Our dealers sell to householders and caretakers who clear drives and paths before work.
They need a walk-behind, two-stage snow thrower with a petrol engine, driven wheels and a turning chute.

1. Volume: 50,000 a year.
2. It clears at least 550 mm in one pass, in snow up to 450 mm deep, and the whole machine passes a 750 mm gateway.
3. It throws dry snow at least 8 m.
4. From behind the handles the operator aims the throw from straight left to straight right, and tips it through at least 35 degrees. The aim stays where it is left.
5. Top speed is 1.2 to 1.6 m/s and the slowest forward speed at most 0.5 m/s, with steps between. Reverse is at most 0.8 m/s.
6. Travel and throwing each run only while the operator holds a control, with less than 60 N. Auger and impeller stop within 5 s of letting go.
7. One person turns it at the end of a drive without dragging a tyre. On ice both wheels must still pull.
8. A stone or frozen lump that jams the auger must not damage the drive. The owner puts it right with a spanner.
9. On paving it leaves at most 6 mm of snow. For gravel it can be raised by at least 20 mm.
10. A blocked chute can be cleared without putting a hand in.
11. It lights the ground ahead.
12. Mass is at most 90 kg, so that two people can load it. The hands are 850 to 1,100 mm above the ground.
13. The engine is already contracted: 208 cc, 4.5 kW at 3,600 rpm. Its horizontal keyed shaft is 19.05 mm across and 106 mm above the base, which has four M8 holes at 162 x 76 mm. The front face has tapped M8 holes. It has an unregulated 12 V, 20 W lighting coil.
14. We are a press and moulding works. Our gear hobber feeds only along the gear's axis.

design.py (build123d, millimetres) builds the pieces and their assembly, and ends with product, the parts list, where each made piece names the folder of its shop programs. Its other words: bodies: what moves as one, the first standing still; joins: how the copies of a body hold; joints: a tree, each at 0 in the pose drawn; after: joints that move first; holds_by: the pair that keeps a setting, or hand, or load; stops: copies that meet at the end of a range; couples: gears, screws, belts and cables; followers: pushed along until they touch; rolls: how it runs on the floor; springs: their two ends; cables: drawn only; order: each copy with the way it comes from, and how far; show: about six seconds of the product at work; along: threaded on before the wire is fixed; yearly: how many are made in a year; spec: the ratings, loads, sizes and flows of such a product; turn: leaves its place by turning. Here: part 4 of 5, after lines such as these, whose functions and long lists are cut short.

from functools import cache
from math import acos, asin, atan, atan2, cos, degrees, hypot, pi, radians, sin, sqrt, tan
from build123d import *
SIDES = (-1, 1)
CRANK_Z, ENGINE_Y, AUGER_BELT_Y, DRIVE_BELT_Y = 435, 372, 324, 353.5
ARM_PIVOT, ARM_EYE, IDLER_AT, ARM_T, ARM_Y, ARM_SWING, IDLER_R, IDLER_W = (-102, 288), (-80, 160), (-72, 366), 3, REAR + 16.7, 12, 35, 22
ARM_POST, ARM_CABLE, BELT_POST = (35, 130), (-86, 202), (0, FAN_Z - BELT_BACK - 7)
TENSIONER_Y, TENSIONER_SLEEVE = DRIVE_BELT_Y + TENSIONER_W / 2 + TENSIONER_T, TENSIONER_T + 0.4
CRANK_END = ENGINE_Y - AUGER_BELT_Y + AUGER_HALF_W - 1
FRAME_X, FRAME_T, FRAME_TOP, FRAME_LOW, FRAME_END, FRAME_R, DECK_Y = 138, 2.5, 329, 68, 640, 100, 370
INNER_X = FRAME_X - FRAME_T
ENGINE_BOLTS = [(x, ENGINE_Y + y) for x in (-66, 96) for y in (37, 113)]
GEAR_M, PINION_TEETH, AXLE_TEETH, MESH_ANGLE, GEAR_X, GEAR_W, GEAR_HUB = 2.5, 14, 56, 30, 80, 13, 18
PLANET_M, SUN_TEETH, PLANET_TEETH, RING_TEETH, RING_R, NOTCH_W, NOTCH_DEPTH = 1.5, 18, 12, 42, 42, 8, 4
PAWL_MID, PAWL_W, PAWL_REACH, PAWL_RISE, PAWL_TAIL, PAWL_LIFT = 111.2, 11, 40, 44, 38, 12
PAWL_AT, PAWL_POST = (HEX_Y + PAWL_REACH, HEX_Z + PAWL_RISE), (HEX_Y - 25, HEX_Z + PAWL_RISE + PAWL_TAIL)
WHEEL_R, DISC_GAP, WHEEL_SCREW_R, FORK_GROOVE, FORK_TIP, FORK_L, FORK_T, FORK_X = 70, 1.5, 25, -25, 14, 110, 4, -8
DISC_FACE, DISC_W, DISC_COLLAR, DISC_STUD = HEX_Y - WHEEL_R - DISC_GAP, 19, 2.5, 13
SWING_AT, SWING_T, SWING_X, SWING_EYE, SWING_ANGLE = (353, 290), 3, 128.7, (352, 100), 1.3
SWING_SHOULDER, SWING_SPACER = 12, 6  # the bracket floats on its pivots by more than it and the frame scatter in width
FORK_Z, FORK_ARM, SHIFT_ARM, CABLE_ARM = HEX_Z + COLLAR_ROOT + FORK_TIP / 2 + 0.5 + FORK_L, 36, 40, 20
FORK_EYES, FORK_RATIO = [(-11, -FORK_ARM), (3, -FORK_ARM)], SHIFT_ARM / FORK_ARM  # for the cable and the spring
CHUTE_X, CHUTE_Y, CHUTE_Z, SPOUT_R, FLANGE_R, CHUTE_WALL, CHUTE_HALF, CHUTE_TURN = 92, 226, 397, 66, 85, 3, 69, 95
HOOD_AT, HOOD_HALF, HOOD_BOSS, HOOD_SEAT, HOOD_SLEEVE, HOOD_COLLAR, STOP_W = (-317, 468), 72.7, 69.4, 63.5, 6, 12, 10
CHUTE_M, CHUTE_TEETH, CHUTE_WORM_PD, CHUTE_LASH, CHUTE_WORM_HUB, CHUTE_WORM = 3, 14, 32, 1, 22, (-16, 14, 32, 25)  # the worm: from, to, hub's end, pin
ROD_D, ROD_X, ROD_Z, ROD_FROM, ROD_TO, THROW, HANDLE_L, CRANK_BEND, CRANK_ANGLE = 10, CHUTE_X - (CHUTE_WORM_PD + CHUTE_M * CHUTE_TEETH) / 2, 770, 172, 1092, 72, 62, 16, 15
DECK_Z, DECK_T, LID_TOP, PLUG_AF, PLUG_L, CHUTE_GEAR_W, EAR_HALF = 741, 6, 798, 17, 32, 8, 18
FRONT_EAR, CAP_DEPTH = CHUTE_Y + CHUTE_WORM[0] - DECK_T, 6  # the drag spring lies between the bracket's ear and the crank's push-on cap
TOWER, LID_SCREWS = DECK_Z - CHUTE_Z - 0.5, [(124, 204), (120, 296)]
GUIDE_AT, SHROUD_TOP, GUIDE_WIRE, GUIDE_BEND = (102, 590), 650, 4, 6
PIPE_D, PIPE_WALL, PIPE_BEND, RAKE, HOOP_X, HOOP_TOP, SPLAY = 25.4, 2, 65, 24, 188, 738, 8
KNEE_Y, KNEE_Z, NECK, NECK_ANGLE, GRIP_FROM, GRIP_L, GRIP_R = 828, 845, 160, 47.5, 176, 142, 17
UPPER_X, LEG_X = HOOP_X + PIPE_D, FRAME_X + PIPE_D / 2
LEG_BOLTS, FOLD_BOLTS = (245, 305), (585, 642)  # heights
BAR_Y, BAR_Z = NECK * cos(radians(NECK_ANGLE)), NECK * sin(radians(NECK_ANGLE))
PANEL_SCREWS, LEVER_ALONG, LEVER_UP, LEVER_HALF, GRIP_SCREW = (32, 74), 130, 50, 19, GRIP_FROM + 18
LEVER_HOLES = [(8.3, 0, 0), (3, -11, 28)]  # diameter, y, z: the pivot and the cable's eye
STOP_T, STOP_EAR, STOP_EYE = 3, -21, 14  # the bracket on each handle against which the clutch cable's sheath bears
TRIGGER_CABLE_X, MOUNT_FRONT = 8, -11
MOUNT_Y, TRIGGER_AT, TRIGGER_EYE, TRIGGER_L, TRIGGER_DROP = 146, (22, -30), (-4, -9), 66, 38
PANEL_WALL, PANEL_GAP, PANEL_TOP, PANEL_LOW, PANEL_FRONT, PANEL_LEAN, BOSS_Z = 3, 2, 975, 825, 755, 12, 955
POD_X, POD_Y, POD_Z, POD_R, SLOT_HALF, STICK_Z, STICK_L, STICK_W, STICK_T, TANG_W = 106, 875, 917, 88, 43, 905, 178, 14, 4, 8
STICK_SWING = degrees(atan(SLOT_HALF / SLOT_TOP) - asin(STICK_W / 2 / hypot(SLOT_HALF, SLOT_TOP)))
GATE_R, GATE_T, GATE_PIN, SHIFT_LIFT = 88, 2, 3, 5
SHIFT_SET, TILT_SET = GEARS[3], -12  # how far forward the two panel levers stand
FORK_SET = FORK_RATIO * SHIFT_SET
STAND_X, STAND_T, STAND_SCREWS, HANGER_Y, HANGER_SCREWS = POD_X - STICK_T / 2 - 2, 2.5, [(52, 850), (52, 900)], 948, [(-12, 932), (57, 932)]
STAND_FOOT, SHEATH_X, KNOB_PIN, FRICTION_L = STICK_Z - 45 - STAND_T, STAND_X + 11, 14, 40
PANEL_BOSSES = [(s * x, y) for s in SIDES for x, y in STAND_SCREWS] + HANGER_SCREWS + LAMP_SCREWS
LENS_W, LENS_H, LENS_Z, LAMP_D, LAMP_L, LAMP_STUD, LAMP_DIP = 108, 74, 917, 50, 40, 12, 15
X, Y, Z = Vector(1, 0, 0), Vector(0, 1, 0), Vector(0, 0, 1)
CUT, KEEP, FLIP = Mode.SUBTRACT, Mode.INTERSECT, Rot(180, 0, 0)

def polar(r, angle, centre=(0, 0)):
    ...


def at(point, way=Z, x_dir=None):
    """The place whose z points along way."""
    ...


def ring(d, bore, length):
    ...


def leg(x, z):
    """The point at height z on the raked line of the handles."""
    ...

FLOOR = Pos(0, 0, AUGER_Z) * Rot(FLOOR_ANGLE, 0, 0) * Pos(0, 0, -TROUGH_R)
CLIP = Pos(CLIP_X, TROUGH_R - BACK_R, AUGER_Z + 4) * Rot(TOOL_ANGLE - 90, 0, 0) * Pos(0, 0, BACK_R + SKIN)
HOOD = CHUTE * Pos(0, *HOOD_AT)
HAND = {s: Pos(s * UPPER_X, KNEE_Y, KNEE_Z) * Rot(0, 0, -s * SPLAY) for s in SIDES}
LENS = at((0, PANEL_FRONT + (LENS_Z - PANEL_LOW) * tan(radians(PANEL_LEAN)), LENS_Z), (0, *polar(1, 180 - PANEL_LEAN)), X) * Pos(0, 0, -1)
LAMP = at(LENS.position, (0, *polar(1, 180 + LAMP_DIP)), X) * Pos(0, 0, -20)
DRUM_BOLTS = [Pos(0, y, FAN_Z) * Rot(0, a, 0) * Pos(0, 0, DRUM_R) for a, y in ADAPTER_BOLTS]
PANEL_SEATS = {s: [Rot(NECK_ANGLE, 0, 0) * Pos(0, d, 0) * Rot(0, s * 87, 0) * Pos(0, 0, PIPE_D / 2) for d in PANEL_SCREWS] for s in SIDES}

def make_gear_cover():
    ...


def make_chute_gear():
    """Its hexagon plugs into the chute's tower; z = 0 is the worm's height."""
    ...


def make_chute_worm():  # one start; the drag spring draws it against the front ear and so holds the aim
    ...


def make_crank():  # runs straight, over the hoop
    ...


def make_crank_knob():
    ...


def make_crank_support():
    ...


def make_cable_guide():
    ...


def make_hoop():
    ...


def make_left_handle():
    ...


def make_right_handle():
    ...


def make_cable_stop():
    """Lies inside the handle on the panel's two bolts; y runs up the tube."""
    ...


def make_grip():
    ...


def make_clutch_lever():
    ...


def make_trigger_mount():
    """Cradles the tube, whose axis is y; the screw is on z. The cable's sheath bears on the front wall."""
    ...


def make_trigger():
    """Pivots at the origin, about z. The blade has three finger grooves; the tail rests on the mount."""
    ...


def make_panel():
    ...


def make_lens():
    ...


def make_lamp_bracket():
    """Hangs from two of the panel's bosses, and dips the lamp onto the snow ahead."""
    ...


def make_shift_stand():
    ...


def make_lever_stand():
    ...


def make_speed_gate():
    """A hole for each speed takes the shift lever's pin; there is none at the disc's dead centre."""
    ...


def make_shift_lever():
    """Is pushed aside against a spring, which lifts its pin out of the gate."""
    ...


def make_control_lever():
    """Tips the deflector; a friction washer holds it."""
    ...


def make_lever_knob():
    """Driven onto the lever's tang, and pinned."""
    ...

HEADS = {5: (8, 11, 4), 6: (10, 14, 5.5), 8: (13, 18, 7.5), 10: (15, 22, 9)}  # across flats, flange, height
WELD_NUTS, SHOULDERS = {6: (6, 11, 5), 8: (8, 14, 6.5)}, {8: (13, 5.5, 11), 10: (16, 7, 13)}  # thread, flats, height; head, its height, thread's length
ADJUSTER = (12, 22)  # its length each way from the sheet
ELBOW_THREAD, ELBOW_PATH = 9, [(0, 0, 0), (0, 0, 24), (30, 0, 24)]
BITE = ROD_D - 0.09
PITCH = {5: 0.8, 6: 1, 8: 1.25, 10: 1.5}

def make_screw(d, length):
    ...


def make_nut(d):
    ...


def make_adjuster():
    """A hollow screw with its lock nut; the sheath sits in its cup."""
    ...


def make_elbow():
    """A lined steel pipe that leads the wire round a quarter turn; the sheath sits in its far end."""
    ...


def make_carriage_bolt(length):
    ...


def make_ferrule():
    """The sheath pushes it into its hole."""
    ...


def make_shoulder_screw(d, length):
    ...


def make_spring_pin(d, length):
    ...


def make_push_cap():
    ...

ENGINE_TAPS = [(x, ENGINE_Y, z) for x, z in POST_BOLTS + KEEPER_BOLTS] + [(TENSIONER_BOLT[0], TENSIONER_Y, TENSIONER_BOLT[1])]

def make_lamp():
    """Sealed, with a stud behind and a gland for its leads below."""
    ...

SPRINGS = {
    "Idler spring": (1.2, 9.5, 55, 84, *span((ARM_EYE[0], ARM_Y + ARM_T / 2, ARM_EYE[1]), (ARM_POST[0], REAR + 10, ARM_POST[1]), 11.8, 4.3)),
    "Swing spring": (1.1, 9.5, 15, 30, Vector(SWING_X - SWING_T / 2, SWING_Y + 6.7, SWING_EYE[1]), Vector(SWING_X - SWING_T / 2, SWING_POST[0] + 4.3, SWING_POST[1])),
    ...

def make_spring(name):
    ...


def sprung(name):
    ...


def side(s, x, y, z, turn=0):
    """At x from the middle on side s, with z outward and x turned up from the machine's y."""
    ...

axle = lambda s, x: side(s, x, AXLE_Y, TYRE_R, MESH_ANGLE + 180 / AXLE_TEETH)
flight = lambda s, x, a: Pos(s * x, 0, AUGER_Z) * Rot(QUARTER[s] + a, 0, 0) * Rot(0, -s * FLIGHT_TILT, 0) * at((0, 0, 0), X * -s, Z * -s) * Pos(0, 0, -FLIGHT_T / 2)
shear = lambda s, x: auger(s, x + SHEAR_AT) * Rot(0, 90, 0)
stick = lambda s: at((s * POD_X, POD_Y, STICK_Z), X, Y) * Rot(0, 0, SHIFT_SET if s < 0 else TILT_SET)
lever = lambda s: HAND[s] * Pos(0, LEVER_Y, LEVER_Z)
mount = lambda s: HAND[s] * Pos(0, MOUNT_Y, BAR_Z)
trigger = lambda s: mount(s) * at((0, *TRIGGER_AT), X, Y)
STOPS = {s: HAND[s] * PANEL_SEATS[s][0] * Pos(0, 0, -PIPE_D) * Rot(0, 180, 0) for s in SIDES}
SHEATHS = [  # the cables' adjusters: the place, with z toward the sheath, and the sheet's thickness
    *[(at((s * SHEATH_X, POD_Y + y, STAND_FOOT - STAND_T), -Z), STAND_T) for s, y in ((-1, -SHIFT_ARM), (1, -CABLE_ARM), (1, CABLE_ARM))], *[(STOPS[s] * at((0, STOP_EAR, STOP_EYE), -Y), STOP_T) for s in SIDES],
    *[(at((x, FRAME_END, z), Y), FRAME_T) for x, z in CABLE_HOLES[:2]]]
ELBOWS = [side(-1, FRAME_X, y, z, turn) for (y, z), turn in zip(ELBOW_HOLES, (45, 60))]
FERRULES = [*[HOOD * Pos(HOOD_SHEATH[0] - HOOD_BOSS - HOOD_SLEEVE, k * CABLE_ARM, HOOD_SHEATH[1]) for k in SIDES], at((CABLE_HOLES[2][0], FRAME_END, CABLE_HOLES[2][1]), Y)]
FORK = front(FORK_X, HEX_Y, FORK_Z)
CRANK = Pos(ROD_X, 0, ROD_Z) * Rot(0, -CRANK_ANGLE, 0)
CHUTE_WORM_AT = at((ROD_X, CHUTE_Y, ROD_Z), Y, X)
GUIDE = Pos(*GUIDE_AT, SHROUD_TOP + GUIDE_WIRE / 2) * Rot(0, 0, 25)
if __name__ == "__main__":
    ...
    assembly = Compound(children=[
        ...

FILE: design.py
        Pos(CHUTE_X, CHUTE_Y, ROD_Z) * make_chute_gear(),  # Chute gear-1
        Pos(CHUTE_X, CHUTE_Y, LID_TOP - 5.7) * make_screw(6, 16),  # Gear screw-1
        CHUTE_WORM_AT * make_chute_worm(),  # Chute worm-1

        Pos(ROD_X, CHUTE_Y + CHUTE_WORM[3], ROD_Z) * make_spring_pin(4, 20),  # Worm pin-1
        Pos() * make_gear_cover(),  # Gear cover-1
        *[Pos(x, y, DECK_Z) * FLIP * make_screw(6, 20) for x, y in LID_SCREWS],  # Lid screw
        CRANK * make_crank(),  # Crank-1
        CRANK * at((0, ROD_TO + HANDLE_L - 20.3, -THROW), Y) * make_crank_knob(),  # Crank knob-1
        *[CRANK * p * make_push_cap() for p in (at((0, ROD_FROM + CAP_DEPTH, 0), -Y), at((0, ROD_TO + HANDLE_L - CAP_DEPTH, -THROW), Y))],  # Push cap
        sprung("Drag spring") * make_spring("Drag spring"),  # Drag spring-1
        CRANK * at((0, ROD_TO + HANDLE_L - 43.6, -THROW), Y) * ring(18, BITE, 1),  # Push nut-1
        GUIDE * make_cable_guide(),  # Cable guide-1
        GUIDE * Pos(0, 0, GUIDE_WIRE / 2) * make_screw(8, 20),  # Guide bolt-1

        Pos() * make_hoop(),  # Hoop-1
        *[side(s, FRAME_X + PIPE_D, leg(0, z).Y, z) * make_screw(8, 40) for s in SIDES for z in LEG_BOLTS],  # Leg screw
        *[side(s, INNER_X - 0.05 - FRAME_T, leg(0, z).Y, z) * FLIP * make_nut(8) for s in SIDES for z in LEG_BOLTS],  # Leg nut
        Pos() * make_left_handle(),  # Left handle-1
        Pos() * make_right_handle(),  # Right handle-1
        *[side(s, UPPER_X + PIPE_D / 2, leg(0, z).Y, z) * make_carriage_bolt(65) for s in SIDES for z in FOLD_BOLTS],  # Handle bolt
        *[side(s, HOOP_X - PIPE_D / 2, leg(0, FOLD_BOLTS[0]).Y, FOLD_BOLTS[0]) * FLIP * make_nut(8) for s in SIDES],  # Handle nut
        *[HAND[s] * at((0, GRIP_FROM, BAR_Z), Y, Z) * make_grip() for s in SIDES],  # Grip
        *[HAND[s] * Pos(0, GRIP_SCREW, BAR_Z + PIPE_D / 2) * make_screw(5, 10) for s in SIDES],  # Grip screw
        *[lever(s) * Rot(LEVER_UP, 0, 0) * make_clutch_lever() for s in SIDES],  # Clutch lever
        *[lever(s) * side(s, -20, 0, 0) * make_shoulder_screw(8, 40) for s in SIDES],  # Lever pivot
        *[lever(s) * side(s, -20, 0, 0) * FLIP * make_nut(6) for s in SIDES],  # Lever nut
        *[mount(s) * make_trigger_mount() for s in SIDES],  # Trigger mount
        *[mount(s) * Pos(0, 0, PIPE_D / 2) * make_screw(5, 35) for s in SIDES],  # Mount screw
        *[trigger(s) * make_trigger() for s in SIDES],  # Trigger
        *[trigger(s) * make_spring_pin(5, 30) for s in SIDES],  # Trigger pin
        Pos() * make_panel(),  # Panel-1
        *[HAND[s] * p * ring(14, 6.4, PANEL_GAP) for s in SIDES for p in PANEL_SEATS[s]],  # Panel spacer
        *[HAND[s] * p * Pos(0, 0, PANEL_GAP + PANEL_WALL) * make_screw(6, 40) for s in SIDES for p in PANEL_SEATS[s]],  # Panel screw
        *[HAND[s] * p * Pos(0, 0, -PIPE_D - STOP_T) * FLIP * make_nut(6) for s in SIDES for p in PANEL_SEATS[s]],  # Panel nut
        *[STOPS[s] * make_cable_stop() for s in SIDES],  # Cable stop
        *[p * make_adjuster() for p, _ in SHEATHS],  # Adjuster
        *[p * Pos(0, 0, -t) * FLIP * make_nut(6) for p, t in SHEATHS],  # Adjuster nut
        *[p * make_elbow() for p in ELBOWS],  # Elbow
        *[p * Pos(0, 0, -FRAME_T) * FLIP * make_nut(6) for p in ELBOWS],  # Elbow nut
        *[p * make_ferrule() for p in FERRULES],  # Ferrule
        LENS * make_lens(),  # Lens-1
        LAMP * make_lamp(),  # Lamp-1
        Pos() * make_lamp_bracket(),  # Lamp bracket-1
        LAMP * Pos(0, 0, -LAMP_L - STAND_T) * FLIP * make_nut(6),  # Lamp nut-1
        Pos(0, POD_Y, 0) * Rot(0, 0, 180) * make_shift_stand(),  # Shift stand-1
        Pos(0, POD_Y, 0) * make_lever_stand(),  # Lever stand-1
        Pos() * make_crank_support(),  # Crank support-1
        *[Pos(x, y, BOSS_Z - STAND_T) * FLIP * make_screw(6, 16) for x, y in PANEL_BOSSES],  # Boss screw
        stick(-1) * make_shift_lever(),  # Shift lever-1
        stick(-1) * Pos(0, GATE_R, GATE_T / 2) * make_spring_pin(GATE_PIN, STICK_T + GATE_T),  # Gate pin-1
        at((-STAND_X - GATE_T, POD_Y, STICK_Z), X, Y) * make_speed_gate(),  # Speed gate-1
        stick(1) * make_control_lever(),  # Control lever-1
        *[stick(s) * at((0, STICK_L, 0), Y, X) * make_lever_knob() for s in SIDES],  # Lever knob
        *[stick(s) * Pos(0, STICK_L - KNOB_PIN, 0) * make_spring_pin(3, 12) for s in SIDES],  # Knob pin
        side(1, STAND_X, POD_Y, STICK_Z) * ring(32, 10.2, 2),  # Friction washer-1
        *[side(s, STAND_X, POD_Y, STICK_Z) * make_shoulder_screw(10, FRICTION_L) for s in SIDES],  # Control pivot
        *[side(s, STAND_X + FRICTION_L - 2, POD_Y, STICK_Z) * ring(20, 10.5, 2) for s in SIDES],  # Control washer
        sprung("Gate spring") * make_spring("Gate spring"),  # Gate spring-1
        sprung("Friction spring") * make_spring("Friction spring"),  # Friction spring-1
        *[side(s, STAND_X - STAND_T, POD_Y, STICK_Z) * FLIP * make_nut(8) for s in SIDES],  # Control nut
    ])


# ---------------------------------------------------------------- The product

RED, BLACK, ZINC, PLASTIC = "#b3201b paint", "black paint", "zinc steel", "black plastic"
MADE = [
    ("steel DC01", RED, "Wrap, Left side, Right side, Drum, Back plate"),
    ("mild steel S235", RED, "Housing bracket"),
    ("steel DC01", "dark grey paint", "Shoe, Bearing cup"),
    ("structural steel S355", "dark grey paint", "Left flight, Right flight"),
    ("steel DC01", BLACK, "Frame, Frame back, Bottom cover, Fork bracket, Cover plate"),
    ("steel DC01", ZINC, "Pulley half, Friction plate, Cable bracket, Crank support, Lever stand, Shift stand, Lamp bracket"),
    ("mild steel S235", "dark grey paint", "Auger tube, Impeller plate, Impeller hub, Impeller blade"),
    ("mild steel S235", BLACK, "Hoop, Left handle, Right handle"),
    ("mild steel S235", ZINC, "Idler arm, Tensioner arm, Swing bracket, Fork, Control lever, Shift lever, Speed gate, Gear bracket, Cable stop, Cable guide, Belt keeper, Axle tube, Gear spacer, Wheel spacer, Pulley spacer"),
    ("steel C45", BLACK, "Shave plate"),
    ("steel C45", ZINC, "Auger axle, Worm shaft, Half axle, Crank"),
    ("steel C45", "steel", "Drive shaft, Worm"),
    ("sintered steel", "steel", "Pulley hub, Engine pulley half, Drive pulley half, Carrier, Sun gear, Planet gear, Ring gear, Pawl, Axle gear"),
    ("phosphor bronze", "bronze", "Worm gear"),
    ("aluminium A380", "aluminium", "Left gearcase, Right gearcase, Retainer, Friction disc, Friction hub, Shift collar"),
    ("aluminium A380", BLACK, "Post"),
    ("HDPE", PLASTIC, "Adapter, Chute, Deflector"),
    ("PP", PLASTIC, "Belt cover, Gear cover, Clean-out tool, Tool clip, Crank knob, Lever knob"),
    ("ASA", "dark grey plastic", "Panel"),
    ("acrylic", "clear", "Lens"),
    ("PA6-GF30", PLASTIC, "Wing knob, Trigger, Trigger mount"),
    ("PA6-GF30", "#b3201b plastic", "Clutch lever"),
    ("acetal (POM)", "white plastic", "Chute worm"),
    ("zinc", "zinc", "Chute gear"),
    ("rubber EPDM", "black rubber", "Grip"),
    ("rubber NR", "black rubber", "Friction ring"),
    ("spring steel", "blackened steel", ", ".join(SPRINGS)),
]


def unit(what, material="steel", finish=ZINC, **more):
    return {"bought": what, "material": material, "finish": finish, **more}


def thread(d, start, end, male=True, forming=False):
    return {"male": male, "d": d, "pitch": -PITCH[d] if forming else PITCH[d], "from": start, "to": end}


bolt = lambda d, n, more="": unit(f"hex flange bolt M{d} x {n}, class 8.8{more}", threads=[thread(d, (0, 0, 0), (0, 0, -n))])
tapping = lambda d, n: unit(f"hex washer head thread-forming screw {d} x {n}", threads=[thread(d, (0, 0, 0), (0, 0, -n), forming=True)])
carriage = lambda n: unit(f"short-neck carriage bolt M8 x {n}", threads=[thread(8, (0, 0, -2.2), (0, 0, -n))])
nut = lambda d: unit(f"flange lock nut M{d}", threads=[thread(d, (0, 0, 0), (0, 0, HEADS[d][2]), male=False)])
shoulder = lambda d, n: unit(f"shoulder screw {d} x {n}, M{d - 2}, ISO 7379", finish="blackened steel", threads=[thread(d - 2, (0, 0, 0), (0, 0, -SHOULDERS[d][2]))])

hex_nut = lambda what, d, height, finish=ZINC: unit(what, finish=finish, threads=[thread(d, (0, 0, 0), (0, 0, height), male=False)])
weld_nut = lambda d, finish: hex_nut(f"weld nut M{d}, DIN 929", d, WELD_NUTS[d][2], finish)
spacer = lambda size: unit(f"nylon spacer {size}", "PA6", PLASTIC)
sleeve = lambda size: unit(f"steel spacer {size}")
wrapped = lambda size: unit(f"wrapped bronze bush {size}, ISO 3547", "bronze", "bronze")
tapped = lambda p, way, depth=20: thread(8, Vector(p), Vector(p) + way * depth, male=False)
ENGINE = "petrol snow engine 208 cc, 4.5 kW, shaft 19.05 mm, with 12 V 20 W alternator"
PATCH = ", with locking patch"
WHEEL = "wheel 16 x 4.80-8 with snow tyre, hub 19.05 mm with flat"
BOUGHT = {
    "Engine": unit(ENGINE, "cast aluminium", "aluminium", grams=12000, threads=[tapped((x, y, FRAME_TOP), Z) for x, y in ENGINE_BOLTS] + [tapped(p, Y) for p in ENGINE_TAPS]),
    "Engine shroud": unit(ENGINE, finish=BLACK, grams=2500, threads=[tapped((*GUIDE_AT, SHROUD_TOP), -Z)]),
    "Engine tank": unit(ENGINE, finish=BLACK, grams=1000),
    "Crankshaft": unit(ENGINE, finish="steel", grams=400, threads=[tapped((0, 0, CRANK_END), -Z, 24)]),
    "Rim": unit(WHEEL, finish="light grey paint", grams=1900), "Tyre": unit(WHEEL, "rubber", "black rubber", grams=3000),
    "Auger belt": unit("V-belt AX 34.5, 13 x 8, pitch length 906", "rubber", "black rubber", flexible=True), "Drive belt": unit("V-belt ZX 34, 10 x 6, pitch length 887", "rubber", "black rubber", flexible=True),
    "Idler core, Idler wheel": unit("flat idler pulley 70 mm with ball bearing, hub 15.5 long"), "Tensioner core, Tensioner wheel": unit("flat idler pulley 57 mm with ball bearing"),
    "Outer ring, Inner ring": {"bought": "BEARING 6203"},  # sealed on both sides (2RS)
    "Collar outer ring, Collar inner ring": unit("ball bearing 61906-2RS, 30 x 47 x 9", finish="steel"),
    "Collar circlip": unit("shaft circlip DIN 471 30 x 1.5, groove 28.6 x 1.6", "spring steel", "blackened spring steel", flexible=True),
    "Thrust race, Thrust cage": unit("needle thrust bearing NTA-1220, bore 19.05, with races TRC-1220 and TRA-1220", finish="steel"),
    "Case bush": unit("flanged sintered bush 19.05 x 25.4 x 16", "sintered bronze", "bronze"), "Liner": unit("flanged plastic bush 19.05 x 25.4 x 10", "acetal (POM)", PLASTIC),
    "Carrier bush": wrapped("18 x 20 x 20"), "Ring bush": wrapped("17 x 19 x 10"), "Planet bush": wrapped("6 x 8 x 10"), "Axle bush": unit("flanged plastic bush 19.05 x 25.4 x 50.8", "acetal (POM)", PLASTIC),
    "Auger bearing, Axle bearing": unit("hex flange bearing, bore 19.05", "sintered bronze", "bronze"),
    "Seal": unit("oil seal 19.05 x 25.4 x 3.2", "rubber NBR", "black rubber"), "Case plug": unit("push-in plug 6.4", "rubber NBR", "black rubber"),
    "Lamp": unit("sealed LED spot lamp 50 mm, 12 V (takes 9 to 32 V, AC or DC), 4.5 W, with M6 stud and leads", "aluminium", "white plastic", grams=90, threads=[thread(6, (0, 0, -LAMP_L), (0, 0, -LAMP_L - LAMP_STUD))]),
    "Elbow": unit("cable elbow 90 degrees, M6, with liner", threads=[thread(6, (0, 0, 0), (0, 0, -ELBOW_THREAD))]),
    "Adjuster": unit("cable adjuster M6 with lock nut", threads=[thread(6, (0, 0, 0), (0, 0, -ADJUSTER[0]))]), "Ferrule": unit("nylon ferrule for a cable's sheath, 6.6 mm hole", "PA6", PLASTIC),
    "Key": unit("parallel key 3/16 inch x 25", finish="steel"),
    "Shaft pin": unit("spring pin ISO 8752 6 x 24", "spring steel"), "Gear pin": unit("spring pin ISO 8752 6 x 32", "spring steel"),
    "Worm pin": unit("spring pin ISO 8752 4 x 20", "spring steel"), "Trigger pin": unit("spring pin ISO 8752 5 x 30", "spring steel"), "Knob pin": unit("spring pin ISO 8752 3 x 12", "spring steel"),
    "Gate pin": unit("spring pin ISO 8752 3 x 6", "spring steel"),
    "Push cap": unit("push-on axle cap 10 mm"), "Push nut": unit("push-on lock washer 10 mm"), "Pulley washer": unit("washer 8.4 x 38 x 2.5"), "Wheel washer": unit("washer 8.4 x 27 x 2.5"),
    "Friction washer": unit("friction washer 10.2 x 32 x 2", "phenolic laminate", "brown plastic"), "Control washer": unit("washer 10.5 x 20 x 2"), "Deflector sleeve": sleeve("8.2 x 12 x 6"),
    "Tensioner sleeve": sleeve(f"8.2 x 12 x {TENSIONER_SLEEVE}"), "Pawl sleeve": sleeve("8.2 x 12 x 11.5"), "Pawl spacer": sleeve("8.2 x 25 x 18.5"),
    "Panel spacer": spacer("6.4 x 14 x 2"), "Auger spacer": spacer("19.4 x 31.75 x 25.4"), "Arm spacer": spacer("10.2 x 16 x 16.5"), "Swing spacer": spacer(f"8.2 x 14 x {SWING_SPACER}"), "Fork spacer": spacer("8.2 x 14 x 5.7"),
    "Shave bolt, Shoe bolt, Adapter bolt": carriage(16), "Deflector bolt": carriage(25), "Handle bolt": carriage(65),
    "Clip nut": nut(5), "Swing nut, Fork nut, Lever nut, Shear nut, Retainer nut, Panel nut, Adjuster nut, Arm post nut, Swing post nut, Pawl post nut, Tensioner post nut, Elbow nut, Lamp nut": nut(6),
    "Leg nut, Shave nut, Shoe nut, Adapter nut, Arm nut, Deflector nut, Handle nut, Control nut, Pawl nut": nut(8), "Disc nut": nut(10),
    "Knob nut": hex_nut("lock nut M8, ISO 7042", 8, 8), "Tensioner nut, Idler nut": hex_nut("thin nut M10, ISO 4035", 10, 5), "Frame nut": weld_nut(8, RED), "Belt post nut": weld_nut(6, RED), "Cup nut": weld_nut(8, "dark grey paint"), "Cover nut, Bottom nut, Side nut": weld_nut(6, BLACK),
    "Clip screw": bolt(5, 10), "Cover screw, Bottom screw": bolt(6, 12, PATCH), "Retainer screw": bolt(6, 16, PATCH), "Panel screw": bolt(6, 40), "Leg screw": bolt(8, 40), "Pawl pivot": bolt(8, 45),
    "Shear bolt": unit("grooved shear bolt M6 x 40, class 4.6", threads=[thread(6, (0, 0, -28), (0, 0, -40))]), "Frame screw, Cup screw, Pulley screw, Wheel screw": bolt(8, 16, PATCH),
    "Engine bolt, Tensioner bolt, Keeper bolt, Post bolt, Guide bolt": bolt(8, 20, PATCH), "Long post bolt": bolt(8, 65, PATCH), "Tensioner screw": {"bought": "ISO7380 M10x25", "finish": ZINC}, "Idler bolt": bolt(10, 25, PATCH),
    "Grip screw": tapping(5, 10), "Mount screw": tapping(5, 35), "Friction screw": tapping(6, 10),
    "Case screw": tapping(6, 12), "Gear screw, Bracket screw, Boss screw": tapping(6, 16), "Lid screw": tapping(6, 20),
    "Fork pivot, Tensioner post": shoulder(8, 10), "Swing pivot": shoulder(8, SWING_SHOULDER), "Arm post, Swing post": shoulder(8, 16), "Pawl post": shoulder(8, 30), "Lever pivot, Belt post": shoulder(8, 40), "Arm pivot": shoulder(10, 20), "Control pivot": shoulder(10, FRICTION_L),
}


def named(text):
    """"Pin 1-3, Arm" stands for Pin-1, Pin-2, Pin-3 and Arm-1."""
    found = []
    for item in text.split(", "):
        name, _, numbers = item.rpartition(" ") if item[-1].isdigit() else (item, "", "1")
        found += [f"{name}-{n}" for n in range(int(numbers.split("-")[0]), int(numbers.split("-")[-1]) + 1)]
    return found


def put(text, way=None, travel=60):
    return {"put": [text] if text[0] == "@" else named(text), **({"from": Vector(way), "travel": travel} if way else {})}


def group(name, steps, way, travel):
    return [{"group": name, "steps": steps}, put("@" + name, way, travel)]


def joined(how, one, others):
    return [[named(one)[0], other, how] for other in named(others)]


def hinge(name, on, point, axis, limits=None, **more):
    return {"name": name, "type": "hinge", "on": on, "moves": name, "at": Vector(point), "axis": Vector(axis), **({"range": limits} if limits else {}), **more}


def couple(follows, drive, between=None, **more):
    return {"follows": follows, "drive": drive, **({"between": named(between)} if between else {}), **more}


def cable(d, *stations, finish="black rubber"):
    return {"d": d, "finish": finish, "through": [[body, Vector(p), Vector(way).normalized()] for body, p, way in stations]}


def point(place, *p):
    return (place * Pos(*p)).position


def heading(place, way=Z):
    return point(place, *way) - place.position


# s: the side; n: the number of that side's copy; name: its word in joints (-x is on the left in the front view)
EACH = [(-1, 1, "left"), (1, 2, "right")]
CLUTCH = {-1: "drive lever", 1: "auger lever"}
PLANET_RATIO = SUN_TEETH / (SUN_TEETH + RING_TEETH)
CRANK_TURN = CHUTE_TURN * CHUTE_TEETH
SHIFT_RANGE = [s * STICK_SWING - SHIFT_SET for s in SIDES]
SLIDE = FORK_L * (sin(radians(FORK_RATIO * STICK_SWING)) + sin(radians(FORK_SET))) / (FORK_RATIO * STICK_SWING + FORK_SET)  # mm of the friction wheel for a degree of the fork


def spiral_steps(s, k, flights):
    a, b = 2 * k - 1, 2 * k
    f, ways = (k - 1) % 2 * 2, [heading(flight(s, 0, t), Y) for t in (0, 180)]
    return [put(f"Auger tube {k}"), put(f"{flights} {f + 1}", ways[0], 40), put(f"{flights} {f + 2}", ways[1], 40), put(f"Liner {a}", X * -s), put(f"Liner {b}", X * s)]


def auger_steps(s, n, name):
    out, k, pin = X * s, 2 * n - 1, heading(shear(s, 0))
    return [put(f"Auger spacer {3 * n - 2}", out, 300), *group(f"{name} inner spiral", spiral_steps(s, k, f"{name.title()} flight"), out, 300), put(f"Auger spacer {3 * n - 1}", out, 200), put(f"Auger spacer {3 * n}", out, 200),
            *group(f"{name} outer spiral", spiral_steps(s, k + 1, f"{name.title()} flight"), out, 200), put(f"Shear bolt {k}-{k + 1}", pin, 45), put(f"Shear nut {k}-{k + 1}", -pin, 15),
            put(f"Auger bearing {n}", out), *group(f"{name} cup", [put(f"Bearing cup {n}"), put(f"Cup nut {k}-{k + 1}", -out, 10)], out, 60)]


def handle_steps(s, n, name):
    out, back, up = heading(HAND[s], X * s), heading(HAND[s], Y), heading(lever(s) * Rot(LEVER_UP, 0, 0))
    return [put(f"Grip {n}", back, 150), put(f"Grip screw {n}", Z, 20), *group(f"{name} trigger", [put(f"Trigger mount {n}"), put(f"Trigger {n}", -Z), put(f"Trigger pin {n}", out)], -Z, 30), put(f"Mount screw {n}", Z, 40),
            put(f"Clutch lever {n}", up, 60), put(f"Lever pivot {n}", out), put(f"Lever nut {n}", -out, 14)]


def knob_steps(k, way):
    return group(f"knob {k}", [put(f"Wing knob {k}"), put(f"Knob nut {k}", way, 25)], way, 25)


def adjuster_steps(k):
    way = heading(SHEATHS[k - 1][0])
    return [put(f"Adjuster {k}", way, 14), put(f"Adjuster nut {k}", -way, 11)]


def elbow_steps(k):
    return [put(f"Elbow {k}", -X, 12), put(f"Elbow nut {k}", X, 11)]


def control_steps(s, n, *pieces):
    """What goes onto a panel lever's stand, along its pivot."""
    return [*[step for k in range(n, 2 * n) for step in adjuster_steps(k)], *[put(piece, X * s) for piece in (*pieces, f"Control washer {n}", f"Control pivot {n}")], put(f"Control nut {n}", X * -s)]


def bushed(gear, bush, k, way):
    return group(f"{gear.lower()} {k}", [put(f"{gear} {k}"), put(f"{bush} {k}", way, 35)], way, 60)


def planet_steps(s, n):
    planets = [step for k in range(3 * n - 2, 3 * n + 1) for step in bushed("Planet gear", "Planet bush", k, X * s)]
    return [*bushed("Carrier", "Carrier bush", n, X * s), put(f"Sun gear {n}", X * s), *planets, *bushed("Ring gear", "Ring bush", n, X * s)]


def bearing(k):
    return f"Outer ring {k}, Inner ring {k}"


# While frame and housing are joined, the auger belt's loop is held toward the middle, past the tip of the deck's tongue
ORDER = [
    put("Wrap"), put("Left side", -X), put("Right side", X), put("Drum", Y), put("Back plate", Y), put("Belt post nut", -Y, 10), put("Housing bracket 1-2", Y), put("Frame nut 1-2", X, 10), put("Frame nut 3-4", -X, 10),
    put("Adapter", (1, 0, 1.5), 150), *[step for k, p in enumerate(DRUM_BOLTS, 1) for step in (put(f"Adapter bolt {k}", -heading(p), 20), put(f"Adapter nut {k}", heading(p), 11))],
    put("Tool clip", heading(CLIP)), put("Clip screw 1-2", heading(CLIP), 30), put("Clip nut 1-2", -heading(CLIP), 10), put("Shave plate", -heading(FLOOR)), put("Shave bolt 1-4", heading(FLOOR), 20), put("Shave nut 1-4", -heading(FLOOR), 15),
    *group("impeller bearing", [put("Retainer"), put(bearing(1), -Y, 20)], Y, 30), put("Retainer screw 1-2", Y, 20), put("Retainer nut 1-2", -Y, 15), put("Arm post", Y, 15), put("Arm post nut", -Y, 15),
    *group("idler", [put("Idler arm"), put("Idler core, Idler wheel", Y), put("Idler bolt", -Y), put("Idler nut", Y), put("Arm pivot", Y), put("Arm spacer", -Y)], Y, 30), put("Arm nut", -Y, 15), put("Idler spring", -Z, 30),
    *group("auger", [
        put("Auger axle"), put("Key", Y, 10), put("Worm gear", X, 330),
        *group("worm", [put("Worm shaft"), put("Worm", -Y, 80), put("Shaft pin", X, 30), put("Case bush 3", -Y, 25), put("Thrust race, Thrust cage", Y, 300), put("Case bush 4", Y, 300), put("Seal 3", Y, 300)], Z, 40), put("Case plug", Z, 20),
        *[step for s, n, name in EACH for step in group(f"{name} case", [put(f"{name.title()} gearcase"), put(f"Case bush {n}", X * -s, 25), put(f"Seal {n}", X * s, 10)], X * s, 320)], put("Case screw 1-5", X, 20),
        *group("impeller", [put("Impeller hub"), put("Impeller plate", Y, 20), *[put(f"Impeller blade {k}", -Y, 100) for k in (1, 2, 3)]], Y, 150), put("Shaft pin 2-3", X, 30),
        *[step for each in EACH for step in auger_steps(*each)]], -Y, 500),
    *[step for s, n, _ in EACH for step in (put(f"Cup screw {2 * n - 1}-{2 * n}", X * s, 20), put(f"Shoe {n}", X * s), put(f"Shoe bolt {2 * n - 1}-{2 * n}", X * -s, 17), put(f"Shoe nut {2 * n - 1}-{2 * n}", X * s, 20))],
    put("Pulley hub", Y), *group("pulley", [put("Pulley half 1"), put("Pulley half 2", Y)], Y, 60), put("Pulley washer", Y), put("Pulley screw", Y),
    {"put": ["Auger belt-1"], "in_place": "wound"}, put("Belt post", Y, 15),
    *group("drive", [
        put("Frame"), put("Fork bracket", -Z, 280), put("Cover nut 1, Side nut 1-2", X, 10), put("Cover nut 2, Side nut 3-4", -X, 10), *elbow_steps(1), *elbow_steps(2), put("Engine, Engine shroud, Engine tank, Crankshaft", Z), put("Engine bolt 1-4", -Z, 25),
        *group("fork", [put("Fork"), put("Fork pivot", -Y), put("Fork spacer", Y)], -Y, 30), put("Fork nut", Y, 15), put("Fork spring", -Y, 30),
        *group("disc", [put("Swing bracket"), put("Disc pin", Y, 20), put("Disc nut", -Y, 20), *group("disc bearing", [put("Friction disc"), put(bearing(4), -Y, 20)], Y, 20)], -Y, 90),
        *group("plate", [put("Cover plate"), put("Tensioner post", -Y), put("Tensioner post nut", Y)], -Y, 90), put("Belt keeper", -Y), put("Keeper bolt 1-2", -Y, 25),
        *group("tensioner", [put("Tensioner arm"), put("Tensioner core, Tensioner wheel", -Y), put("Tensioner screw", -Y), put("Tensioner nut", Y)], -Y, 60), put("Tensioner sleeve", -Y), put("Tensioner bolt", -Y), put("Tensioner spring", -Y, 30),
        put("Drive pulley half 2", -Y), {"put": ["Drive belt-1"], "in_place": "wound"}, put("Drive pulley half 1", -Y), put("Pulley spacer", -Y), put("Engine pulley half 2", -Y),
        *[step for s, n, name in EACH for step in (put(f"Swing spacer {n}", Y, 25), put(f"Swing pivot {n}", X * -s, 25), put(f"Swing nut {n}", X * s, 15),
                                                   *group(f"{name} pawl", [put(f"Pawl pivot {n}"), put(f"Pawl sleeve {n}", X * s), put(f"Pawl {n}", X * s), put(f"Pawl spacer {n}", X * s)], X * -s, 20), put(f"Pawl nut {n}", X * s, 15), put(f"Pawl post {n}", X * -s, 15), put(f"Pawl post nut {n}", X * s, 15))],
        put("Swing post 1-2", -X, 15), put("Swing post nut 1-2", X, 15), put("Swing spring", -Z, 20), put("Pawl spring 1-2", Z, 20),
        {"group": "shaft", "steps": [put("Drive shaft"), *group("friction wheel", [put("Friction hub"), put("Friction plate 1", X, 20), put("Friction ring", X, 20), put("Friction plate 2", X, 20), put("Friction screw 1-3", X, 20),
                                                                       *group("collar", [put("Shift collar"), put("Collar outer ring, Collar inner ring", -X, 20)], -X, 30), put("Collar circlip", -X, 15)], X, 160),
                         *[step for s, n, _ in EACH for step in planet_steps(s, n)]]}, {"put": ["@shaft"], "path": [(0, 0, -6), (0, 20, -12), (0, 0, -180)]},
        *[step for s, n, name in EACH for step in (*group(f"{name} retainer", [put(f"Retainer {n + 1}"), put(bearing(n + 1), X * -s, 20)], X * s, 25), put(f"Retainer screw {2 * n + 1}-{2 * n + 2}", X * s, 20),
                                                   put(f"Axle bearing {n}", X * -s, 20), put(f"Axle gear {n}", (0, *polar(1, MESH_ANGLE)), 40), put(f"Gear spacer {n}", Y, 150))],
        *group("axle tube", [put("Axle tube"), put("Axle bush 1", -X), put("Axle bush 2", X)], Y, 150), put("Half axle 1", -X, 150), put("Half axle 2", X, 150), put("Gear pin 1-2", heading(axle(1, 0), X), 40),
        *group("back", [put("Frame back"), *adjuster_steps(6), *adjuster_steps(7), put("Ferrule 3", Y, 10)], Y, 100), put("Hoop", Y, 250), put("Leg screw 1-2", -X, 45), put("Leg screw 3-4", X, 45), put("Leg nut 1-2", X, 20), put("Leg nut 3-4", -X, 20),
        *group("bottom", [put("Bottom cover"), put("Bottom nut 1-2", X, 10), put("Bottom nut 3-4", -X, 10)], -Z, 120), put("Bottom screw 1-2", -X, 20), put("Bottom screw 3-4", X, 20)], Y, 80),
    put("Frame screw 1-2", -X, 20), put("Frame screw 3-4", X, 20), put("Engine pulley half 1", -Y, 12), put("Pulley washer 2", -Y, 12), put("Pulley screw 2", -Y, 18),
    *[step for s, n, name in EACH for step in (put(f"Wheel spacer {n}", X * s, 150), put(f"Rim {n}, Tyre {n}", X * s, 120), put(f"Wheel washer {n}", X * s), put(f"Wheel screw {n}", X * s),
                                               put(f"{name.title()} handle", X * s), put(f"Handle bolt {2 * n - 1}-{2 * n}", X * s, 70), put(f"Handle nut {n}", X * -s, 20), *knob_steps(n, X * -s))],
    *group("panel", [put("Panel"), put("Lens", heading(LENS), 20), *group("lamp", [put("Lamp bracket"), put("Lamp", heading(LAMP), 20), put("Lamp nut", -heading(LAMP), 12)], -Z, 150), put("Crank support", -Z),
                     *group("shift", [put("Shift stand"), put("Speed gate", -X), *control_steps(-1, 1, "Shift lever", "Gate pin", "Gate spring")], -heading(stick(-1), Y), 200),
                     *group("tilt", [put("Lever stand"), *control_steps(1, 2, "Friction washer", "Control lever", "Friction spring")], -heading(stick(1), Y), 200),
                     put("Boss screw 1-8", -Z, 20), *[step for s, n, _ in EACH for step in (put(f"Lever knob {n}", heading(stick(s), Y), 40), put(f"Knob pin {n}", X * s, 15))]], Z, 300),
    *[step for s, n, name in EACH for step in (put(f"Panel spacer {2 * n - 1}-{2 * n}", heading(HAND[s] * PANEL_SEATS[s][0], X * s), 60), put(f"Panel screw {2 * n - 1}-{2 * n}", -heading(STOPS[s]), 45),
                                               *group(f"{name} stop", [put(f"Cable stop {n}"), *adjuster_steps(n + 3)], heading(STOPS[s]), 11), put(f"Panel nut {2 * n - 1}-{2 * n}", heading(STOPS[s]), 10))],
    *[step for each in EACH for step in handle_steps(*each)],
    put("Post", -Y, 30), put("Long post bolt, Post bolt", -Y, 220), put("Cable guide", Z), put("Guide bolt", Z, 25),
    *group("chute", [put("Chute"), put("Deflector", Z, 130), put("Deflector bolt 1", X, 30), put("Deflector bolt 2", -X, 30), put("Deflector bolt 3", X, 30),
                     put("Deflector sleeve 1, Deflector sleeve 3", -X, 25), put("Deflector sleeve 2", X, 25), put("Cable bracket", -X, 25), put("Deflector nut 1-2", -X, 20), put("Ferrule 1-2", Z, 10), *knob_steps(3, X)], Z, 100),
    put("Gear bracket", Z), put("Bracket screw 1-2", -Y, 18), put("Chute gear", Z, 80), put("Chute worm", -X), put("Crank", Y, 800), put("Worm pin", Z, 30), put("Drag spring", -Y, 33), put("Push cap 1", -Y, 10), put("Push nut", Y), put("Crank knob", Y), put("Push cap 2", Y, 20),
    put("Gear cover", Z, 70), put("Lid screw 1-2", -Z, 21), put("Gear screw", Z, 20), put("Clean-out tool", heading(CLIP), 30),
    {"put": ["Belt cover-1"], "path": [(0, 0, 22), (-25, -2, 40), (-80, -20, 128), (-200, 0, 100)]}, put("Cover screw 1", -X, 20), put("Cover screw 2", X, 20),
]

DOWN_LEG = -Vector(0, *polar(1, 90 - RAKE))
LOOP = point(GUIDE, -63, -6.5, 30)


def sheath(k, way=1):
    """Two stations through adjuster k: from the bare wire into the sheath or, with way = -1, out of it."""
    place = SHEATHS[k - 1][0]
    return [("frame", point(place, 0, 0, z), heading(place) * way) for z in (-ADJUSTER[0], ADJUSTER[1])[::way]]


def ferrule(k, body="frame"):
    return [(body, point(FERRULES[k - 1], 0, 0, z), -heading(FERRULES[k - 1])) for z in (8, -4)]


def elbow(k):
    place = ELBOWS[k - 1]
    return [("frame", point(place, *ELBOW_PATH[-1]), -heading(place, X)), *[("frame", point(place, 0, 0, z), -heading(place)) for z in (6, -ELBOW_THREAD)]]


def clutch_cable(s, k, *rest):
    """From the lever's cheek, down the inside of the handle."""
    return cable(3, (CLUTCH[s], point(lever(s) * Rot(LEVER_UP, 0, 0), -s * (LEVER_HALF + 1), *LEVER_HOLES[1][1:]), heading(STOPS[s], -Y)), *sheath(k),
                 ("frame", leg(s * (UPPER_X - 26), 770) + Y * 12, DOWN_LEG), ("frame", leg(s * HOOP_X, 600) + Y * 18, DOWN_LEG), *rest)

CABLES = [
    *[cable(3, ("tilt", point(stick(1), k * CABLE_ARM, 0, 3), -Z), *sheath(n + 1), ("frame", (STAND_X - 10, 765 + 8 * k, 690 - 8 * k), (-0.2, -1, -0.35)), ("frame", LOOP + Z * 2 * k, (-0.2, -1, 0.4)), ("frame", (-8, 200, 842 + 5 * k), (-0.05, -1, 0.55)),
            ("chute", point(HOOD, -HOOD_BOSS - 30, 60 + 20 * k, 100 - 8 * k), (0, -1, 0.3)), *ferrule(n, "chute"), ("deflector", point(HOOD, -HOOD_HALF - 2, k * CABLE_ARM, 4), -Z)) for k, n, _ in EACH],
    cable(4, ("shift", point(stick(-1), -SHIFT_ARM, 0, -3), -Z), *sheath(1), ("frame", (-122, 740, 560), (0, -0.7, -1)), ("frame", (-122, 590, 385), (0, -1, -0.5)), ("frame", (-155, 510, 340), (-0.3, -1, -0.7)),
          *elbow(1), ("fork", point(FORK * Rot(0, 0, FORK_SET), *FORK_EYES[0], FORK_T / 2 + 1), X)),
    # Each clutch cable is bought with a tension spring at the lever, which takes the rest of its 25 mm: 20 mm and 155 N on the drive, 7 mm and 200 N on the auger
    clutch_cable(-1, 4, ("frame", (-130, FRAME_END + 60, 290), -Z), *ferrule(3), ("swing", (SWING_T + 2 - SWING_X, *SWING_EYE), -Y)),
    clutch_cable(1, 5, ("frame", (0, FRAME_END + 70, 420), (-1, 0, -0.3)), ("frame", (-128, 620, 372), (-0.1, -1, -0.1)), ("frame", (-150, 420, 335), (-0.15, -1, -0.5)),
                 *elbow(2), ("idler arm", (ARM_CABLE[0], ARM_Y - 2, ARM_CABLE[1]), X)),
    *[cable(3, (f"{name} trigger", point(trigger(s), *TRIGGER_EYE, TRIGGER_CABLE_X), heading(HAND[s], -Y)), ("frame", point(mount(s), TRIGGER_CABLE_X, MOUNT_FRONT, TRIGGER_AT[1] + TRIGGER_EYE[1]), heading(HAND[s], -Y)),
            ("frame", point(HAND[s], 0, 77, 51), heading(STOPS[s], -Y)), ("frame", leg(s * UPPER_X, 800) + Y * 22, DOWN_LEG), ("frame", leg(s * HOOP_X, 560) + Y * 24, DOWN_LEG),
            ("frame", (s * (PAWL_MID + 10), FRAME_END + 55, 320), -Z), *sheath(n + 5, -1), (f"{name} pawl", (s * (PAWL_MID - PAWL_W / 2 - 2), PAWL_AT[0], PAWL_POST[1]), -Y)) for s, n, name in EACH],
    *[cable(2, ("frame", point(LAMP, k * 2, -LAMP_D / 2 - 2, -28), -heading(LAMP, Y)), ("frame", (-60, 808 + 3 * k, 838), (-1, 0, -0.3)), ("frame", leg(20 - UPPER_X + 2 * k, 810) - Y * 20, DOWN_LEG), ("frame", leg(-HOOP_X + 2 * k, 680) - Y * 20, DOWN_LEG), ("frame", leg(-HOOP_X + 2 * k, 570) - Y * 22, DOWN_LEG), ("frame", (-105, ENGINE_Y + 150, 500 + 4 * k), X)) for k in SIDES],
]

product = {
    "name": "Two-stage snow thrower",
    "yearly": 50000,
    "pieces": {**{name: {"folder": name.lower().replace(" ", "_").replace("-", "_"), "material": material, "finish": finish} for material, finish, names in MADE for name in names.split(", ")},
               "Disc pin": {"folder": "disc_pin", "material": "steel C45", "finish": ZINC, "threads": [thread(10, (0, 0, -DISC_STUD), (0, 0, -2))]},
               **{name: entry for names, entry in BOUGHT.items() for name in names.split(", ")}},
    "bodies": {"frame": ["Wrap-1"], **{name: named(text) for name, text in {
        "engine": "Crankshaft, Drive pulley half 1-2, Pulley spacer, Engine pulley half 1-2, Pulley washer 2, Pulley screw 2",
        "impeller": "Worm shaft, Worm, Thrust race, Shaft pin 1-3, Impeller hub, Impeller plate, Impeller blade 1-3, Inner ring 1, Pulley hub, Pulley half 1-2, Pulley washer 1, Pulley screw 1",
        "auger": "Auger axle, Key, Worm gear, Auger tube 1-4, Left flight 1-4, Right flight 1-4, Liner 1-8, Auger spacer 1-6, Shear bolt 1-4, Shear nut 1-4",
        "idler arm": "Idler arm, Idler core, Idler bolt, Idler nut", "idler": "Idler wheel", "tensioner arm": "Tensioner arm, Tensioner core, Tensioner screw, Tensioner nut", "tensioner": "Tensioner wheel",
        "swing": "Swing bracket, Disc pin, Disc nut, Inner ring 4", "disc": "Friction disc, Outer ring 4",
        "drive shaft": "Drive shaft, Sun gear 1-2, Inner ring 2-3", "speed": "Friction hub, Friction plate 1-2, Friction ring, Friction screw 1-3, Collar inner ring, Collar circlip", "collar": "Shift collar, Collar outer ring", "fork": "Fork",
        "shift": "Shift lever, Gate pin, Lever knob 1, Knob pin 1", "tilt": "Control lever, Lever knob 2, Knob pin 2", "drive lever": "Clutch lever 1", "auger lever": "Clutch lever 2",
        "crank": "Crank, Chute worm, Worm pin, Push cap 1-2, Push nut", "crank knob": "Crank knob", "deflector": "Deflector",
        "chute": "Chute, Chute gear, Gear screw, Deflector bolt 1-3, Deflector sleeve 1-3, Cable bracket, Ferrule 1-2, Deflector nut 1-2, Wing knob 3, Knob nut 3",
        **{f"planet {k}": f"Planet gear {k}, Planet bush {k}" for k in range(1, 7)},
        **{f"{name} {body}": text.format(n=n) for _, n, name in EACH for body, text in [
            ("carrier", "Carrier {n}, Carrier bush {n}"), ("pawl", "Pawl {n}"), ("trigger", "Trigger {n}"),
            ("wheel", "Half axle {n}, Axle gear {n}, Gear pin {n}, Gear spacer {n}, Wheel spacer {n}, Rim {n}, Tyre {n}, Wheel washer {n}, Wheel screw {n}")]}}.items()}},
    "joins": [  # MIG seams; the brackets, the gate and the pulley halves are spot welded, the nuts projection welded
        *joined("weld", "Wrap", "Left side, Right side, Drum"), *joined("weld", "Back plate", "Drum, Housing bracket 1-2, Belt post nut"), *joined("weld", "Frame", "Fork bracket, Cover nut 1-2, Side nut 1-4"),
        *joined("weld", "Bottom cover", "Bottom nut 1-4"), *joined("weld", "Pulley half 1", "Pulley half 2"), *joined("weld", "Shift stand", "Speed gate"),
        *[j for n in (1, 2) for j in joined("weld", f"Housing bracket {n}", f"Frame nut {2 * n - 1}-{2 * n}") + joined("weld", f"Bearing cup {n}", f"Cup nut {2 * n - 1}-{2 * n}")],
        *joined("weld", "Impeller plate", "Impeller hub, Impeller blade 1-3"),
        *[j for k in range(1, 5) for j in joined("weld", f"Auger tube {k}", f"{'Left' if k < 3 else 'Right'} flight {(k - 1) % 2 * 2 + 1}-{(k - 1) % 2 * 2 + 2}") + joined("press", f"Auger tube {k}", f"Liner {2 * k - 1}-{2 * k}")],
        *joined("press", "Worm shaft", "Shaft pin 1-3"), *joined("press", "Left gearcase", "Case bush 1, Seal 1"), *joined("press", "Right gearcase", "Case bush 2, Seal 2"),
        *[j for k in (1, 2, 3) for j in joined("press", f"Retainer {k}", f"Outer ring {k}") + joined("press", f"Wing knob {k}", f"Knob nut {k}")],
        *joined("press", "Friction disc", "Outer ring 4"), *joined("press", "Disc pin", "Inner ring 4"), *joined("press", "Crank", "Worm pin, Push cap 1-2, Push nut"),
        *[j for n in (1, 2) for j in joined("press", f"Half axle {n}", f"Gear pin {n}") + joined("press", f"Trigger mount {n}", f"Trigger pin {n}")],
        *joined("press", "Shift lever", "Lever knob 1, Knob pin 1, Gate pin"), *joined("press", "Control lever", "Lever knob 2, Knob pin 2"),
        *joined("press", "Shift collar", "Collar outer ring"), *joined("press", "Friction hub", "Collar inner ring"),
        *[[f"{gear}-{k}", f"{bush}-{k}", "press"] for gear, bush, count in (("Carrier", "Carrier bush", 2), ("Ring gear", "Ring bush", 2), ("Planet gear", "Planet bush", 6)) for k in range(1, count + 1)],
        *joined("press", "Cable bracket", "Ferrule 1-2"), *joined("press", "Frame back", "Ferrule 3"),
        *joined("press", "Axle tube", "Axle bush 1-2"), *joined("glue", "Panel", "Lens"), *joined("snap", "Tool clip", "Clean-out tool")],
